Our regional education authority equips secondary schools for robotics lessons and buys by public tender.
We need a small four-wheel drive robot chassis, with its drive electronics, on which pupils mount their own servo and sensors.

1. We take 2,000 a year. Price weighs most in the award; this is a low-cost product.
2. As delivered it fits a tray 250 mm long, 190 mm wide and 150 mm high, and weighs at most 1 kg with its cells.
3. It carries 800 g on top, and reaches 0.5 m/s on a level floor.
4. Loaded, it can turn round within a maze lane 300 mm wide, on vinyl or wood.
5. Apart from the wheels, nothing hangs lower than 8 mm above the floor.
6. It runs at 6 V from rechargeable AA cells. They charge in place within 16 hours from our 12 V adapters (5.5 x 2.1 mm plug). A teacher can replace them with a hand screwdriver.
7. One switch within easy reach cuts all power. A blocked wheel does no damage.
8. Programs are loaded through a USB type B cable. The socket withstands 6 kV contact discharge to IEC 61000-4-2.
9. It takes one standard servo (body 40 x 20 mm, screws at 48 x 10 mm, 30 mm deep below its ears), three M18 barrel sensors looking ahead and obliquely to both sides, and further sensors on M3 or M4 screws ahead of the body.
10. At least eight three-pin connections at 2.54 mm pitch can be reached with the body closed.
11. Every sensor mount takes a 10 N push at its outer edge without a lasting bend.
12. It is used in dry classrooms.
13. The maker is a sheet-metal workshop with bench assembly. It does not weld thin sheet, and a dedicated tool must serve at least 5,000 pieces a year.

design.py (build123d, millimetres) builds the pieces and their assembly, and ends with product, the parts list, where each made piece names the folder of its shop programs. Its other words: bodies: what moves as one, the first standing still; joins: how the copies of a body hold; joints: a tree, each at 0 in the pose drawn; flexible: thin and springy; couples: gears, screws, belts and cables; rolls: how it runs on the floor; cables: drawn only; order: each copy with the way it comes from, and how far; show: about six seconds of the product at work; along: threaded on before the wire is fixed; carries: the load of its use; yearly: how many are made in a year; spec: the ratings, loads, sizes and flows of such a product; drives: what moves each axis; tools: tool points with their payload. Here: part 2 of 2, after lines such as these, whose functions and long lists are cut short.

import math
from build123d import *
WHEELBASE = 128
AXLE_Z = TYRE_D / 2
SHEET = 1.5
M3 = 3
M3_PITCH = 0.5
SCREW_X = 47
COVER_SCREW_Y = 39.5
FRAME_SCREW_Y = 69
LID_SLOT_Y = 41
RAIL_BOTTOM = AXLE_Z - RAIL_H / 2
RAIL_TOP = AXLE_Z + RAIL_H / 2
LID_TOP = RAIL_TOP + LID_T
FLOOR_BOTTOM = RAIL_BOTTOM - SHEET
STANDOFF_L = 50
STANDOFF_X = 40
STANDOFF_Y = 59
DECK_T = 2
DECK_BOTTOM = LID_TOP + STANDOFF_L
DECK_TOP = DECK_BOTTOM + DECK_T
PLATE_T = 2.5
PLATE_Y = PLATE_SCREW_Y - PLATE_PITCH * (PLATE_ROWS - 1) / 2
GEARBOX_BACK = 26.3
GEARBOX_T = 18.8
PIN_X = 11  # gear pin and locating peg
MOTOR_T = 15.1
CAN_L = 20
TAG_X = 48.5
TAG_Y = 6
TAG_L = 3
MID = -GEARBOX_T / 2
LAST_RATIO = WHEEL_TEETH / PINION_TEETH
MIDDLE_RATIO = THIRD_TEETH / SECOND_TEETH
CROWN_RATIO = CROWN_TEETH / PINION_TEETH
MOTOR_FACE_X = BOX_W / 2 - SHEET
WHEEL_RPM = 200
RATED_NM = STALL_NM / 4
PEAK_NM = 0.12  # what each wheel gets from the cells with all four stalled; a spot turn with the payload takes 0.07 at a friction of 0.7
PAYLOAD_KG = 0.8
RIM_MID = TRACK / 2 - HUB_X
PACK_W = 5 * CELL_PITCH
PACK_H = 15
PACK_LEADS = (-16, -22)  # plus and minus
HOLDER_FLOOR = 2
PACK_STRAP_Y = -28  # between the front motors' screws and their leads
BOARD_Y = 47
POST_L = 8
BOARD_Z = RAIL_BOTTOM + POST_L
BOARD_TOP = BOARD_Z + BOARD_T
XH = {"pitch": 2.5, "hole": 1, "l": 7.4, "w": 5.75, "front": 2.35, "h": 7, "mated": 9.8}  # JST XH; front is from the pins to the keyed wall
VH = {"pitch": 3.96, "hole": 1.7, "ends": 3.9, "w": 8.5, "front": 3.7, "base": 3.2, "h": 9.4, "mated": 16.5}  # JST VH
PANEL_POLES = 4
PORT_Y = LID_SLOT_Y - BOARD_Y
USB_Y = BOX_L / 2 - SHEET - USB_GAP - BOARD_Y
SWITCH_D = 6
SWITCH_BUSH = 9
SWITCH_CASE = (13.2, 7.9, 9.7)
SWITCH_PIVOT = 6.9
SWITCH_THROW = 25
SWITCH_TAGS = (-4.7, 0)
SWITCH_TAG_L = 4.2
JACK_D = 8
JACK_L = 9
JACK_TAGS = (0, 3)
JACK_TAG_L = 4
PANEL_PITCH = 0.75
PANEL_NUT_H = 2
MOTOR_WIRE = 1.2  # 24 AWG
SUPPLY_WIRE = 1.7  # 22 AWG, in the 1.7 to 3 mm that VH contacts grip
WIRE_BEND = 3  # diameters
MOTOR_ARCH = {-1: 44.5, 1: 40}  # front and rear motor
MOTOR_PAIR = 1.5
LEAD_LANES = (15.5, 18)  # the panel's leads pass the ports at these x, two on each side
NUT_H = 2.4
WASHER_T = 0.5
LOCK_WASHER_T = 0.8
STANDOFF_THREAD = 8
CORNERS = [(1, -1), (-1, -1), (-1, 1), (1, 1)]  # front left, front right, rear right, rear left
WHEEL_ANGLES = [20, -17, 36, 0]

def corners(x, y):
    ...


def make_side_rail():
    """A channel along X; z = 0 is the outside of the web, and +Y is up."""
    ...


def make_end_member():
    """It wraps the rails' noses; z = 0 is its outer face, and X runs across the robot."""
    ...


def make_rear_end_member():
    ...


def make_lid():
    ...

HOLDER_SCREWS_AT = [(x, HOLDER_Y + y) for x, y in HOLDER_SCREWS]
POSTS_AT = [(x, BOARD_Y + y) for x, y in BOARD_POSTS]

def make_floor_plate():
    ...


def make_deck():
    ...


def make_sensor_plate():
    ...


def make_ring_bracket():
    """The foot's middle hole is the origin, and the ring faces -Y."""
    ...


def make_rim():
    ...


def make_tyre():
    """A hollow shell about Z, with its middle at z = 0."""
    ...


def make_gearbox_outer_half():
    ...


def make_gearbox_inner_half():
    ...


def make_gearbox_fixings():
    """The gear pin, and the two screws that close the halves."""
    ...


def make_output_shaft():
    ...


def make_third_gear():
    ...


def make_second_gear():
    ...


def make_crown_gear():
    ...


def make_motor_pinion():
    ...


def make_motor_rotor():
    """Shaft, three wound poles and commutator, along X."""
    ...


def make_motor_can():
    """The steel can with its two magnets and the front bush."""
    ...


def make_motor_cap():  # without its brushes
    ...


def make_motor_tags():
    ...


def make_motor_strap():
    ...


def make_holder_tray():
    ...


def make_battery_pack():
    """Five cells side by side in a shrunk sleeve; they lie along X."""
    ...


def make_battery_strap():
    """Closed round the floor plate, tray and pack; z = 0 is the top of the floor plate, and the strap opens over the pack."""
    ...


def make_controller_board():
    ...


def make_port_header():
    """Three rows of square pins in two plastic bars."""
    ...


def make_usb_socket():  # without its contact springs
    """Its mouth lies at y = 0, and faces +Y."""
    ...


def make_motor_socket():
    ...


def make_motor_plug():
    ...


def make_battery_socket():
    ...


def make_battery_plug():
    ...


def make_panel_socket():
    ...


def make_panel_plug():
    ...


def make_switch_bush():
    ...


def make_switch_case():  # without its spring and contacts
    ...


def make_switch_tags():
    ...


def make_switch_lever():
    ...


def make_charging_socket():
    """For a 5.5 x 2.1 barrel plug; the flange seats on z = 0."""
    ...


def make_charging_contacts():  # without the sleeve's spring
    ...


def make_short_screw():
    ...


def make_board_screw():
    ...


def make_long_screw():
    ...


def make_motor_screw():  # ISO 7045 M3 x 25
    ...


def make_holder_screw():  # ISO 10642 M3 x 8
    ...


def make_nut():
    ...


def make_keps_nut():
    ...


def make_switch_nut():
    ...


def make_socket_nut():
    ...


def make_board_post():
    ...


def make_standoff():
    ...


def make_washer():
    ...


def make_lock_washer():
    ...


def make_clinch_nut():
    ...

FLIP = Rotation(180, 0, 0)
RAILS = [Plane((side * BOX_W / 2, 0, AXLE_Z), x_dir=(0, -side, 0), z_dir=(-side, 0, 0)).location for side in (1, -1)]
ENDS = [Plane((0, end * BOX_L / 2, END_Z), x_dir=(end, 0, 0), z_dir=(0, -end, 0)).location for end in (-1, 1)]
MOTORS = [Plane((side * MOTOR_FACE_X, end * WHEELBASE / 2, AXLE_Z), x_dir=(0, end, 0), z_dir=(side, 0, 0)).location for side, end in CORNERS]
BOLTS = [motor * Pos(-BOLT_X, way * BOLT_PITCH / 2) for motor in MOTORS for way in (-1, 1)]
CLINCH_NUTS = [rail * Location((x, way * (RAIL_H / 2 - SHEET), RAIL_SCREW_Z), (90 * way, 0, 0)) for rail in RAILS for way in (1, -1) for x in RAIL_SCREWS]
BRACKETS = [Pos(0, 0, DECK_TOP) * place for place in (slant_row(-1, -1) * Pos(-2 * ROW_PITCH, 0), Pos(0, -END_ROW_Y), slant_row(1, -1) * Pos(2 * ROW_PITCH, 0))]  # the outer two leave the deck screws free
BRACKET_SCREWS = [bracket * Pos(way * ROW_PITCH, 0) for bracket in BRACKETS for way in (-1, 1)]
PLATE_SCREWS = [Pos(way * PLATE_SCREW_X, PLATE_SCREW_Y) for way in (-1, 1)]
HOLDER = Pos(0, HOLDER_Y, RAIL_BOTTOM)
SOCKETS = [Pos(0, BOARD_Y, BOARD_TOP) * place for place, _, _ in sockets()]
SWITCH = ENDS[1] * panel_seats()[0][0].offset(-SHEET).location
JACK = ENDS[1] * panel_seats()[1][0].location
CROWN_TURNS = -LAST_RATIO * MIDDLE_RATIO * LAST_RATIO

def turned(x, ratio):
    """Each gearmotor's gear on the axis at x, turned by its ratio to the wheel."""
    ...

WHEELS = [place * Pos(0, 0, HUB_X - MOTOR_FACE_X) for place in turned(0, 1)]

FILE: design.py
ROTORS = [motor * Pos(0, 0, MID) * Rot(-CROWN_RATIO * CROWN_TURNS * angle, 0, 0) for motor, angle in zip(MOTORS, WHEEL_ANGLES)]


def copies(piece, places):
    return [place * piece for place in places]


def at(points, z, turn=Location()):
    return [Pos(x, y, z) * turn for x, y in points]


if __name__ == "__main__":
    short_screw, long_screw, keps_nut = make_short_screw(), make_long_screw(), make_keps_nut()
    assembly = Compound(children=[
        *copies(make_side_rail(), RAILS),  # Side rail
        ENDS[0] * make_end_member(),  # End member-1
        ENDS[1] * make_rear_end_member(),  # Rear end member-1
        Pos(0, 0, FLOOR_BOTTOM) * make_floor_plate(),  # Floor plate-1
        Pos(0, 0, RAIL_TOP) * make_lid(),  # Lid-1
        Pos(0, PLATE_Y, LID_TOP) * make_sensor_plate(),  # Sensor plate-1
        Pos(0, 0, DECK_BOTTOM) * make_deck(),  # Deck-1
        *copies(make_ring_bracket(), BRACKETS),  # Ring bracket
        *copies(make_standoff(), at(corners(STANDOFF_X, STANDOFF_Y), LID_TOP)),  # Standoff
        *copies(make_rim(), WHEELS),  # Rim
        *copies(make_tyre(), [wheel * Pos(0, 0, RIM_MID) for wheel in WHEELS]),  # Tyre
        *copies(make_gearbox_outer_half(), MOTORS),  # Gearbox outer half
        *copies(make_gearbox_inner_half(), MOTORS),  # Gearbox inner half
        *copies(make_gearbox_fixings(), MOTORS),  # Gearbox fixings
        *copies(make_output_shaft(), turned(0, 1)),  # Output shaft
        *copies(make_third_gear(), turned(-PIN_X, -LAST_RATIO)),  # Third gear
        *copies(make_second_gear(), turned(0, LAST_RATIO * MIDDLE_RATIO)),  # Second gear
        *copies(make_crown_gear(), turned(-PIN_X, CROWN_TURNS)),  # Crown gear
        *copies(make_motor_pinion(), ROTORS),  # Motor pinion
        *copies(make_motor_rotor(), ROTORS),  # Motor rotor
        *copies(make_motor_can(), MOTORS),  # Motor can
        *copies(make_motor_cap(), MOTORS),  # Motor cap
        *copies(make_motor_tags(), MOTORS),  # Motor tags
        *copies(make_motor_strap(), MOTORS),  # Motor strap
        HOLDER * make_holder_tray(),  # Holder tray-1
        HOLDER * Pos(0, 0, HOLDER_FLOOR) * make_battery_pack(),  # Battery pack-1
        Pos(0, PACK_STRAP_Y, RAIL_BOTTOM) * make_battery_strap(),  # Battery strap-1
        *copies(make_board_post(), at(POSTS_AT, RAIL_BOTTOM)),  # Board post
        Pos(0, BOARD_Y, BOARD_Z) * make_controller_board(),  # Controller board-1
        *copies(make_motor_socket(), SOCKETS[:4]),  # Motor socket
        *copies(make_motor_plug(), SOCKETS[:4]),  # Motor plug
        SOCKETS[4] * make_battery_socket(),  # Battery socket-1
        SOCKETS[4] * make_battery_plug(),  # Battery plug-1
        SOCKETS[5] * make_panel_socket(),  # Panel socket-1
        SOCKETS[5] * make_panel_plug(),  # Panel plug-1
        Pos(0, BOARD_Y + PORT_Y, BOARD_TOP) * make_port_header(),  # Port header-1
        Pos(0, BOARD_Y + USB_Y, BOARD_TOP) * make_usb_socket(),  # USB socket-1
        SWITCH * make_switch_bush(),  # Switch bush-1
        SWITCH * make_switch_case(),  # Switch case-1
        SWITCH * make_switch_tags(),  # Switch tags-1
        SWITCH * Location((0, 0, SWITCH_PIVOT), (0, -SWITCH_THROW / 2, 0)) * make_switch_lever(),  # Switch lever-1
        SWITCH * Pos(0, 0, SHEET) * make_switch_nut(),  # Switch nut-1
        JACK * make_charging_socket(),  # Charging socket-1
        JACK * make_charging_contacts(),  # Charging contacts-1
        JACK * Pos(0, 0, -SHEET) * FLIP * make_socket_nut(),  # Socket nut-1
        *copies(make_clinch_nut(), CLINCH_NUTS),  # Clinch nut
        *copies(make_motor_screw(), [bolt * Pos(0, 0, SHEET) for bolt in BOLTS]),  # Motor screw
        *copies(make_washer(), [bolt * FLIP * Pos(0, 0, GEARBOX_T) for bolt in BOLTS]),  # Washer
        *copies(make_lock_washer(), [bolt * FLIP * Pos(0, 0, GEARBOX_T + WASHER_T) for bolt in BOLTS]),  # Lock washer
        *copies(make_holder_screw(), at(HOLDER_SCREWS_AT, RAIL_BOTTOM + HOLDER_FLOOR)),  # Holder screw
        *copies(make_nut(), [bolt * FLIP * Pos(0, 0, GEARBOX_T + WASHER_T + LOCK_WASHER_T) for bolt in BOLTS]),  # Nut
        *copies(keps_nut, at(HOLDER_SCREWS_AT, FLOOR_BOTTOM, FLIP)),  # Keps nut
        *copies(keps_nut, [place * Pos(0, 0, RAIL_TOP) * FLIP for place in PLATE_SCREWS]),  # Keps nut
        *copies(keps_nut, [place * Pos(0, 0, -DECK_T) * FLIP for place in BRACKET_SCREWS]),  # Keps nut
        *copies(make_board_screw(), [*at(POSTS_AT, FLOOR_BOTTOM, FLIP), *at(POSTS_AT, BOARD_TOP)]),  # Board screw
        *copies(short_screw, at(corners(SCREW_X, COVER_SCREW_Y), FLOOR_BOTTOM, FLIP)),  # Short screw
        *copies(short_screw, at(corners(SCREW_X, FRAME_SCREW_Y), FLOOR_BOTTOM, FLIP)),  # Short screw
        *copies(short_screw, at(corners(SCREW_X, COVER_SCREW_Y), LID_TOP)),  # Short screw
        *copies(long_screw, [place * Pos(0, 0, LID_TOP + PLATE_T) for place in PLATE_SCREWS]),  # Long screw
        *copies(long_screw, [place * Pos(0, 0, SHEET) for place in BRACKET_SCREWS]),  # Long screw
        *copies(long_screw, at(corners(STANDOFF_X, STANDOFF_Y), DECK_TOP)),  # Long screw
        *copies(long_screw, at(corners(STANDOFF_X, STANDOFF_Y), RAIL_TOP, FLIP)),  # Long screw
    ])


# ---------------------------------------------------------------- product

WHEEL_NAMES = ["front left", "front right", "rear right", "rear left"]
GEARMOTOR = "TT gearmotor, size 130 motor with 1:120 gearbox, 6 V, 200 rpm, 0.188 N m and 1.5 A stalled"
HOLDER_NAME = "battery tray for a flat pack of 5 AA, 76 x 57 x 16, without contacts"
SWITCH_NAME = "toggle switch M6, on-off, SPST, 6 A 28 V DC"
JACK_NAME = "DC barrel socket, panel 5.5 x 2.1, M8, 12 V 3 A"
X, Y, Z = [1, 0, 0], [0, 1, 0], [0, 0, 1]


def named(piece, first, last=None):
    return [f"{piece}-{n}" for n in range(first, (last or first) + 1)]


def spot(place, *point):
    return list((place * Pos(*point)).position)


def heading(place, *way):
    return list(Vector(spot(place, *way)) - place.position)


def thread(male, d, pitch, start, end):
    return {"male": male, "d": d, "pitch": pitch, "from": [0, 0, start], "to": [0, 0, end]}


def bought(name, material, finish, grams, *threads):
    return {"bought": name, "material": material, "finish": finish, "grams": grams, **({"threads": list(threads)} if threads else {})}


def painted(folder):
    return {"folder": folder, "material": "aluminium 5052-H32", "finish": "black paint"}


def truss(length, grams):
    return bought(f"truss head screw M3x{length}, cross recess, JIS B 1111", "steel", "nickel", grams, thread(True, M3, M3_PITCH, 0, -length))


def put(names, way, travel):
    return {"put": names, "from": way, "travel": travel}


MOTOR_PIECES = {
    "Gearbox outer half": bought(GEARMOTOR, "ABS", "yellow plastic", 4),
    "Gearbox inner half": bought(GEARMOTOR, "ABS", "yellow plastic", 4),
    "Gearbox fixings": bought(GEARMOTOR, "steel", "zinc steel", 1.2),
    "Output shaft": bought(GEARMOTOR, "acetal (POM)", "white plastic", 3),
    "Third gear": bought(GEARMOTOR, "acetal (POM)", "white plastic", 0.5),
    "Second gear": bought(GEARMOTOR, "acetal (POM)", "white plastic", 0.9),
    "Crown gear": bought(GEARMOTOR, "acetal (POM)", "white plastic", 0.5),
    "Motor pinion": bought(GEARMOTOR, "acetal (POM)", "white plastic", 0.1),
    "Motor rotor": bought(GEARMOTOR, "steel and copper", "copper", 13),
    "Motor can": bought(GEARMOTOR, "steel", "zinc steel", 15.5),
    "Motor cap": bought(GEARMOTOR, "PA6", "black plastic", 1.7),
    "Motor tags": bought(GEARMOTOR, "brass", "brass", 0.04),
    "Motor strap": {**bought(GEARMOTOR, "PC", "clear", 0.5), "flexible": True},
}

bodies, joints, couples, drives = {"frame": []}, [], [], []
for n, (name, (side, end), motor) in enumerate(zip(WHEEL_NAMES, CORNERS, MOTORS), 1):
    wheel, rotor = f"{name} wheel", f"{name} rotor"
    bodies[wheel] = [f"Output shaft-{n}", f"Rim-{n}", f"Tyre-{n}"]
    joints.append({"name": wheel, "type": "hinge", "on": "frame", "moves": wheel, "at": spot(motor, 0, 0, MID), "axis": X})
    driver, driver_piece = wheel, "Output shaft"
    for piece, x, ratio in (("Third gear", -PIN_X, -LAST_RATIO), ("Second gear", 0, -MIDDLE_RATIO), ("Crown gear", -PIN_X, -LAST_RATIO)):
        gear = f"{name} {piece.lower()}"
        bodies[gear] = [f"{piece}-{n}"]
        joints.append({"name": gear, "type": "hinge", "on": "frame", "moves": gear, "at": spot(motor, x, 0, MID), "axis": X})
        couples.append({"follows": gear, "drive": driver, "ratio": ratio, "between": [f"{piece}-{n}", f"{driver_piece}-{n}"], "unit": True})
        driver, driver_piece = gear, piece
    bodies[rotor] = [f"Motor rotor-{n}", f"Motor pinion-{n}"]
    joints.append({"name": rotor, "type": "hinge", "on": "frame", "moves": rotor, "at": spot(motor, -GEARBOX_BACK - CAN_L / 2, 0, MID), "axis": [0, end, 0]})
    couples.append({"follows": rotor, "drive": driver, "ratio": -side * CROWN_RATIO, "between": [f"Motor pinion-{n}", f"Crown gear-{n}"], "unit": True})
    drives.append({"joint": wheel, "by": [f"Motor can-{n}", f"Motor rotor-{n}"], "rated": RATED_NM, "peak": PEAK_NM, "speed": 6 * WHEEL_RPM, "brake": False})
bodies["switch lever"] = ["Switch lever-1"]
joints.append({"name": "power switch", "type": "hinge", "on": "frame", "moves": "switch lever", "at": spot(SWITCH, 0, 0, SWITCH_PIVOT), "axis": heading(SWITCH, *Y), "range": [0, SWITCH_THROW], "holds_by": ["Switch lever-1", "Switch bush-1"]})  # a spring past centre inside the switch holds the lever


def side_steps(rail, side, motors):
    """A rail with its clinch nuts and two gearmotors."""
    inward, outward, nuts = [-side, 0, 0], [side, 0, 0], 8 * rail - 7
    bolts = [b for n in motors for b in (2 * n - 1, 2 * n)]
    return [
        {"put": named("Side rail", rail)},
        {"put": named("Clinch nut", nuts, nuts + 3), "path": [[0, 0, -4], [-20 * side, 0, 0]]},
        {"put": named("Clinch nut", nuts + 4, nuts + 7), "path": [[0, 0, 4], [-20 * side, 0, 0]]},
        *[put([f"{piece}-{n}" for piece in MOTOR_PIECES], inward, 30) for n in motors],
        put([f"Motor screw-{b}" for b in bolts], outward, 30),
        *[put([f"{piece}-{b}" for b in bolts], inward, 12) for piece in ("Washer", "Lock washer", "Nut")],
    ]


BELOW = [0, 0, -1]
BOARD_SOCKETS = [*named("Motor socket", 1, 4), "Battery socket-1", "Panel socket-1", "Port header-1", "USB socket-1"]

# The two panel nuts and the screws get a drop of threadlocker, but for the lid's and the deck's, which come out for a change of cells.
order = [
    {"put": ["Floor plate-1"]},
    put(["Holder tray-1"], Z, 25),
    put(named("Holder screw", 1, 2), Z, 30),
    put(named("Keps nut", 1, 2), BELOW, 10),
    put(named("Board screw", 1, 4), BELOW, 10),
    put(named("Board post", 1, 4), Z, 25),
    {"group": "controller", "steps": [{"put": ["Controller board-1"]}, put(BOARD_SOCKETS, Z, 10)]},
    put(["@controller"], Z, 25),
    put(named("Board screw", 5, 8), Z, 30),
    {"group": "left side", "steps": side_steps(1, 1, (1, 4))},
    put(["@left side"], Z, 45),
    {"group": "right side", "steps": side_steps(2, -1, (2, 3))},
    put(["@right side"], Z, 45),
    put(named("Short screw", 1, 4), BELOW, 10),
    put(["End member-1"], [0, -1, 0], 25),
    {"group": "rear panel", "steps": [  # the panel plug's four leads are soldered on here
        {"put": ["Rear end member-1"]},
        {"put": ["Switch bush-1", "Switch case-1", "Switch tags-1", "Switch lever-1"], "path": [heading(SWITCH, 0, 0, -10), heading(SWITCH, 2.5, 0, -11)]},
        {"put": ["Switch nut-1"], "path": [heading(SWITCH, 0, 0, 8), heading(SWITCH, -2.5, 0, 12)]},
        put(["Charging socket-1", "Charging contacts-1"], Y, 20),
        put(["Socket nut-1"], [0, -1, 0], 25),
    ]},
    put(["@rear panel"], Y, 25),
    put(named("Short screw", 5, 8), BELOW, 10),
    put(named("Motor plug", 1, 4), Z, 25),
    put(["Panel plug-1"], Z, 25),
    put(["Battery pack-1"], Z, 40),
    put(["Battery strap-1"], BELOW, 25),  # its ends come up through the floor and close over the pack
    put(["Battery plug-1"], Z, 25),
    {"group": "top", "steps": [
        {"put": ["Lid-1"]},
        put(["Sensor plate-1"], Z, 25),
        put(named("Long screw", 1, 2), Z, 25),
        put(named("Keps nut", 3, 4), BELOW, 15),
        put(named("Long screw", 13, 16), BELOW, 20),
        put(named("Standoff", 1, 4), Z, 25),
    ]},
    put(["@top"], Z, 25),
    put(named("Short screw", 9, 12), Z, 60),
    {"group": "deck", "steps": [
        {"put": ["Deck-1"]},
        put(named("Ring bracket", 1, 3), Z, 10),
        put(named("Long screw", 3, 8), Z, 40),
        put(named("Keps nut", 5, 10), BELOW, 10),
    ]},
    put(["@deck"], Z, 15),
    put(named("Long screw", 9, 12), Z, 45),
]
for n, (name, (side, _)) in enumerate(zip(WHEEL_NAMES, CORNERS), 1):
    order += [{"group": f"{name} tyre and rim", "steps": [{"put": [f"Rim-{n}"]}, put([f"Tyre-{n}"], [-side, 0, 0], 35)]}, put([f"@{name} tyre and rim"], [side, 0, 0], 35)]


def cable(d, colour, *corners):
    """Straight from corner to corner, and round each on an arc of WIRE_BEND diameters."""
    points, radius = [Vector(corner) for corner in corners], WIRE_BEND * d
    ways = [(b - a).normalized() for a, b in zip(points, points[1:])]
    through = [(points[0], ways[0])]
    for corner, before, after in zip(points[1:], ways, ways[1:]):
        turn, inward = math.radians(before.get_angle(after)), (after - before * before.dot(after)).normalized()
        centre = corner - before * radius * math.tan(turn / 2) + inward * radius
        for angle in (0, turn / 2, turn):
            through.append((centre + (before * math.sin(angle) - inward * math.cos(angle)) * radius, before * math.cos(angle) + inward * math.sin(angle)))
    through.append((points[-1], ways[-1]))
    apart = [through[0], *(now for last, now in zip(through, through[1:]) if (now[0] - last[0]).length > 0.01)]
    return {"d": d, "finish": f"{colour} PVC", "through": [["frame", list(point), list(way)] for point, way in apart]}


def shifted(point, x, y, z):
    return [point[0] + x, point[1] + y, point[2] + z]


def motor_lead(side, end, socket_place, upper):
    """From one of a motor's tags, up beside the cells and down into its plug; the front motor's leads lie over the rear one's.

    A side's motors lie end for end, so the red lead takes the front one's upper tag and the rear one's lower, and both wheels turn one way.
    """
    tag = (side * (MOTOR_FACE_X + MID - MOTOR_T / 2 - TAG_L + 1), end * (WHEELBASE / 2 - TAG_X), AXLE_Z + (TAG_Y if upper else -TAG_Y))
    pole = spot(socket_place, side * (-1 if upper else 1) * XH["pitch"] / 2, 0, XH["mated"])
    arch = MOTOR_ARCH[end] + MOTOR_PAIR * upper
    rise = [] if upper else [shifted(tag, -side * 2, 4 * end, 4)]
    foot = rise[-1] if rise else tag
    return cable(MOTOR_WIRE, "red" if upper == (end < 0) else "black", tag, *rise, (foot[0], foot[1] + 3, arch), (pole[0] + side * 7, pole[1] - 4, arch), (*pole[:2], arch), pole)


SUPPLY_ARCH = BOARD_TOP + VH["mated"] + WIRE_BEND * SUPPLY_WIRE  # the leads clear the lid by 0.95
PACK_PLUS, PACK_MINUS = (spot(HOLDER, x, (PACK_W - PACK_H) / 2, HOLDER_FLOOR + PACK_H) for x in PACK_LEADS)
SWITCH_IN, SWITCH_OUT = (spot(SWITCH, x, 0, 1.2 - SWITCH_CASE[2] - SWITCH_TAG_L) for x in SWITCH_TAGS)
JACK_PLUS, JACK_MINUS = (spot(JACK, x, 0, 1.2 - JACK_L - JACK_TAG_L) for x in JACK_TAGS)
BATTERY_PLUS, BATTERY_MINUS = (spot(SOCKETS[4], way * VH["pitch"] / 2, 0, VH["mated"]) for way in (-1, 1))
PANEL_MINUS, PANEL_CHARGE, PANEL_SWITCHED, PANEL_FUSED = (spot(SOCKETS[5], (k - (PANEL_POLES - 1) / 2) * VH["pitch"], 0, VH["mated"]) for k in range(PANEL_POLES))


def battery_lead(colour, start, pole):
    """From the top of the pack to the battery plug in an arch, so that the plug can be lifted."""
    return cable(SUPPLY_WIRE, colour, start, (*start[:2], SUPPLY_ARCH), (*pole[:2], SUPPLY_ARCH), pole)


def panel_lead(colour, tag, lane, pole):
    """From the rear end member past the ports to the panel plug; it sags on the way, so that the plug can be lifted."""
    past_ports = LID_SLOT_Y - 6 - (abs(lane) - LEAD_LANES[0])
    return cable(SUPPLY_WIRE, colour, tag, (tag[0], STANDOFF_Y + 4, AXLE_Z + 9), (lane, LID_SLOT_Y + 9, AXLE_Z), (lane, past_ports, SUPPLY_ARCH), (*pole[:2], SUPPLY_ARCH), pole)


# Rails. Battery: a pack of five NiMH AA cells, 6 V and 1600 mAh, counted as 0.36 ohm with fuse and leads.
#   It gives 1.8 A at the rated torque, 4.1 A at 4.5 V with all four motors stalled, and 5.8 A at 3.9 V with the servo stalled and the 5 V rail fully loaded as well.
#   Pack plus > battery plug > resettable fuse (holds 3 A, trips at 6 A) > panel plug > toggle switch (6 A) > panel plug > motor rail; minus returns by the battery plug.
#   The switch is the stop: it cuts motors, servo and logic. USB carries data only, and TVS diodes clamp both data lines and VBUS at the socket.
#   Gate drivers: 8.4 V, 0.4 A, from an MT3608 boost converter that works from 2 V. Controller and sensors: 5 V, 0.5 A, stepped down from that by an AP63205.
#   Servo: 5 V, 1 A, from the motor rail by a TPS63061 buck-boost converter that works from 2.5 V.
#   Charging, 12 V: socket > panel plug > diode > 28 ohm > fuse > cells; 0.16 A into full cells is a tenth of their capacity an hour.
# Motors. Each side's two share a MOSFET bridge (MIC4427 gate driver, 100 ns of dead time, 2.3 A stalled), and each has a red and a black lead to its own XH plug (3 A).
#   A resettable fuse in each red line holds 0.5 A and trips at 1 A: 0.43 A flow at the rated torque, and 1.2 A into a jammed wheel.
#   There are no brakes, encoders or fans; the bridges brake by shorting the motors. The user's servo and sensors plug into the ports through the lid's slot.
cables = [
    battery_lead("red", PACK_PLUS, BATTERY_PLUS),
    battery_lead("black", PACK_MINUS, BATTERY_MINUS),
    panel_lead("red", SWITCH_IN, -LEAD_LANES[1], PANEL_FUSED),
    panel_lead("red", SWITCH_OUT, -LEAD_LANES[0], PANEL_SWITCHED),
    panel_lead("red", JACK_PLUS, LEAD_LANES[0], PANEL_CHARGE),
    panel_lead("black", JACK_MINUS, LEAD_LANES[1], PANEL_MINUS),
    *[motor_lead(side, end, place, upper) for (side, end), place in zip(CORNERS, SOCKETS) for upper in (True, False)],
]


def wheels(left, right):
    return {f"{name} wheel": left if side > 0 else right for name, (side, _) in zip(WHEEL_NAMES, CORNERS)}


product = {
    "name": "Four-wheel drive robot chassis",
    "yearly": 2000,
    "pieces": {
        "Side rail": painted("side_rail"),
        "End member": painted("end_member"),
        "Rear end member": painted("rear_end_member"),
        "Floor plate": painted("floor_plate"),
        "Lid": painted("lid"),
        "Sensor plate": painted("sensor_plate"),
        "Deck": painted("deck"),
        "Ring bracket": painted("ring_bracket"),
        "Rim": {"folder": "rim", "material": "ABS", "finish": "#f0e018 plastic"},
        "Tyre": {"folder": "tyre", "material": "rubber NR", "finish": "black rubber"},
        "Controller board": {"folder": "controller_board", "material": "FR4", "finish": "black"},
        **MOTOR_PIECES,
        "Holder tray": bought(HOLDER_NAME, "PP", "black plastic", 14),
        "Battery pack": bought("battery pack 5 x AA NiMH, side by side, sleeved, with leads, 6 V, 1600 mAh", "steel and PVC", "black plastic", 130),
        "Battery strap": {**bought("hook-and-loop strap 13 x 200, back to back", "PA6", "black plastic", 2), "flexible": True},
        "Motor socket": bought("JST XH socket B2B-XH-A, 2 pins, keyed, 3 A", "PA6", "white plastic", 0.3),
        "Motor plug": bought("JST XH plug XHP-2, keyed, 3 A", "PA6", "white plastic", 0.2),
        "Battery socket": bought("JST VH socket B2P-VH, 2 pins, keyed, 10 A", "PA6", "black plastic", 0.7),
        "Battery plug": bought("JST VH plug VHR-2N, latched, 10 A", "PA6", "black plastic", 0.8),
        "Panel socket": bought("JST VH socket B4P-VH, 4 pins, keyed, 10 A", "PA6", "black plastic", 1.4),
        "Panel plug": bought("JST VH plug VHR-4N, latched, 10 A", "PA6", "black plastic", 1.6),
        "Port header": bought("stacking pin header 3x10, 2.54 mm pitch, 15 mm stack, 3 A", "PBT-GF30", "black plastic", 3.8),
        "USB socket": bought("USB type B socket, right angle, for boards", "brass", "nickel", 3.3),
        "Switch bush": bought(SWITCH_NAME, "brass", "nickel", 1.8, thread(True, SWITCH_D, PANEL_PITCH, 0.5, SWITCH_BUSH)),
        "Switch case": bought(SWITCH_NAME, "bakelite", "black plastic", 1.2),
        "Switch tags": bought(SWITCH_NAME, "brass", "tinned", 0.12),
        "Switch lever": bought(SWITCH_NAME, "brass", "chrome", 0.9),
        "Switch nut": bought("thin panel nut M6x0.75, hexagon 8, 2 thick, brass", "brass", "nickel", 0.45, thread(False, SWITCH_D, PANEL_PITCH, 0, PANEL_NUT_H)),
        "Charging socket": bought(JACK_NAME, "PA6-GF30", "black plastic", 0.6, thread(True, JACK_D, PANEL_PITCH, 0, -JACK_L)),
        "Charging contacts": bought(JACK_NAME, "brass", "nickel", 0.3),
        "Socket nut": bought("thin panel nut M8x0.75, hexagon 10, 2 thick, brass", "brass", "nickel", 0.6, thread(False, JACK_D, PANEL_PITCH, 0, PANEL_NUT_H)),
        "Standoff": bought("brass standoff M3 x 50, tapped both ends, hexagon 5", "brass", "brass", 8.4, thread(False, M3, M3_PITCH, 0, STANDOFF_THREAD), thread(False, M3, M3_PITCH, STANDOFF_L, STANDOFF_L - STANDOFF_THREAD)),
        "Board post": bought("brass standoff M3 x 8, tapped through, hexagon 5", "brass", "brass", 1, thread(False, M3, M3_PITCH, 0, POST_L / 2), thread(False, M3, M3_PITCH, POST_L, POST_L / 2)),
        "Board screw": truss(5, 0.55),
        "Short screw": truss(6, 0.6),
        "Long screw": truss(8, 0.7),
        "Motor screw": {"bought": "ISO7045 M3x25"},
        "Holder screw": {"bought": "ISO10642 M3x8"},
        "Nut": {"bought": "ISO4032 M3"},
        "Keps nut": bought("Keps nut M3, hexagon 5.5, with a captive toothed washer", "steel", "zinc steel", 0.45, thread(False, M3, M3_PITCH, 0, LOCK_WASHER_T + NUT_H)),
        "Washer": {"bought": "ISO7089 M3"},
        "Lock washer": bought("spring lock washer M3, DIN 127 B, 3.1 x 6.2 x 0.8", "spring steel", "zinc steel", 0.11),
        "Clinch nut": {"bought": "CLINCH M3"},
    },
    "bodies": bodies,
    "joints": joints,
    "couples": couples,
    "drives": drives,

    "joins": [
        *[[f"Clinch nut-{n}", f"Side rail-{(n + 7) // 8}", "press"] for n in range(1, 17)],
        *[[f"Rim-{n}", f"Output shaft-{n}", "press"] for n in range(1, 5)],
        *[[f"Tyre-{n}", f"Rim-{n}", "snap"] for n in range(1, 5)],  # the ridges keep the beads on, and their 4 % stretch carries the torque
        *[[name, "Controller board-1", "solder"] for name in BOARD_SOCKETS],
        *[[f"Motor plug-{n}", f"Motor socket-{n}", "snap"] for n in range(1, 5)],
        *[[f"{name} plug-1", f"{name} socket-1", "snap"] for name in ("Battery", "Panel")],
        ["Battery strap-1", "Battery pack-1", "snap"],  # hook and loop close it over the pack, and its lower run lies under the floor
    ],
    "rolls": {"along": [0, -1, 0], "wheels": [[f"{name} wheel", f"Tyre-{n}"] for n, name in enumerate(WHEEL_NAMES, 1)]},
    "tools": [{"on": "Deck-1", "at": [0, 0, DECK_TOP], "payload_kg": PAYLOAD_KG}],
    "carries": [{"on": ["Deck-1"], "newtons": 10 * PAYLOAD_KG}],
    "cables": cables,
    "order": order,
    "show": [
        {"move": {"power switch": SWITCH_THROW}, "seconds": 0.5},
        {"move": {"roll": 300}, "seconds": 1.5},
        {"move": {"roll": 0}, "seconds": 1.5},
        {"move": wheels(-360, 360), "seconds": 1.2},  # the sides run opposite ways
        {"move": wheels(0, 0), "seconds": 1.2},
        {"move": {"power switch": 0}, "seconds": 0.5},
    ],
    "spec": {"grams": 970, "size": [170, None, None], "volts": 6},
}
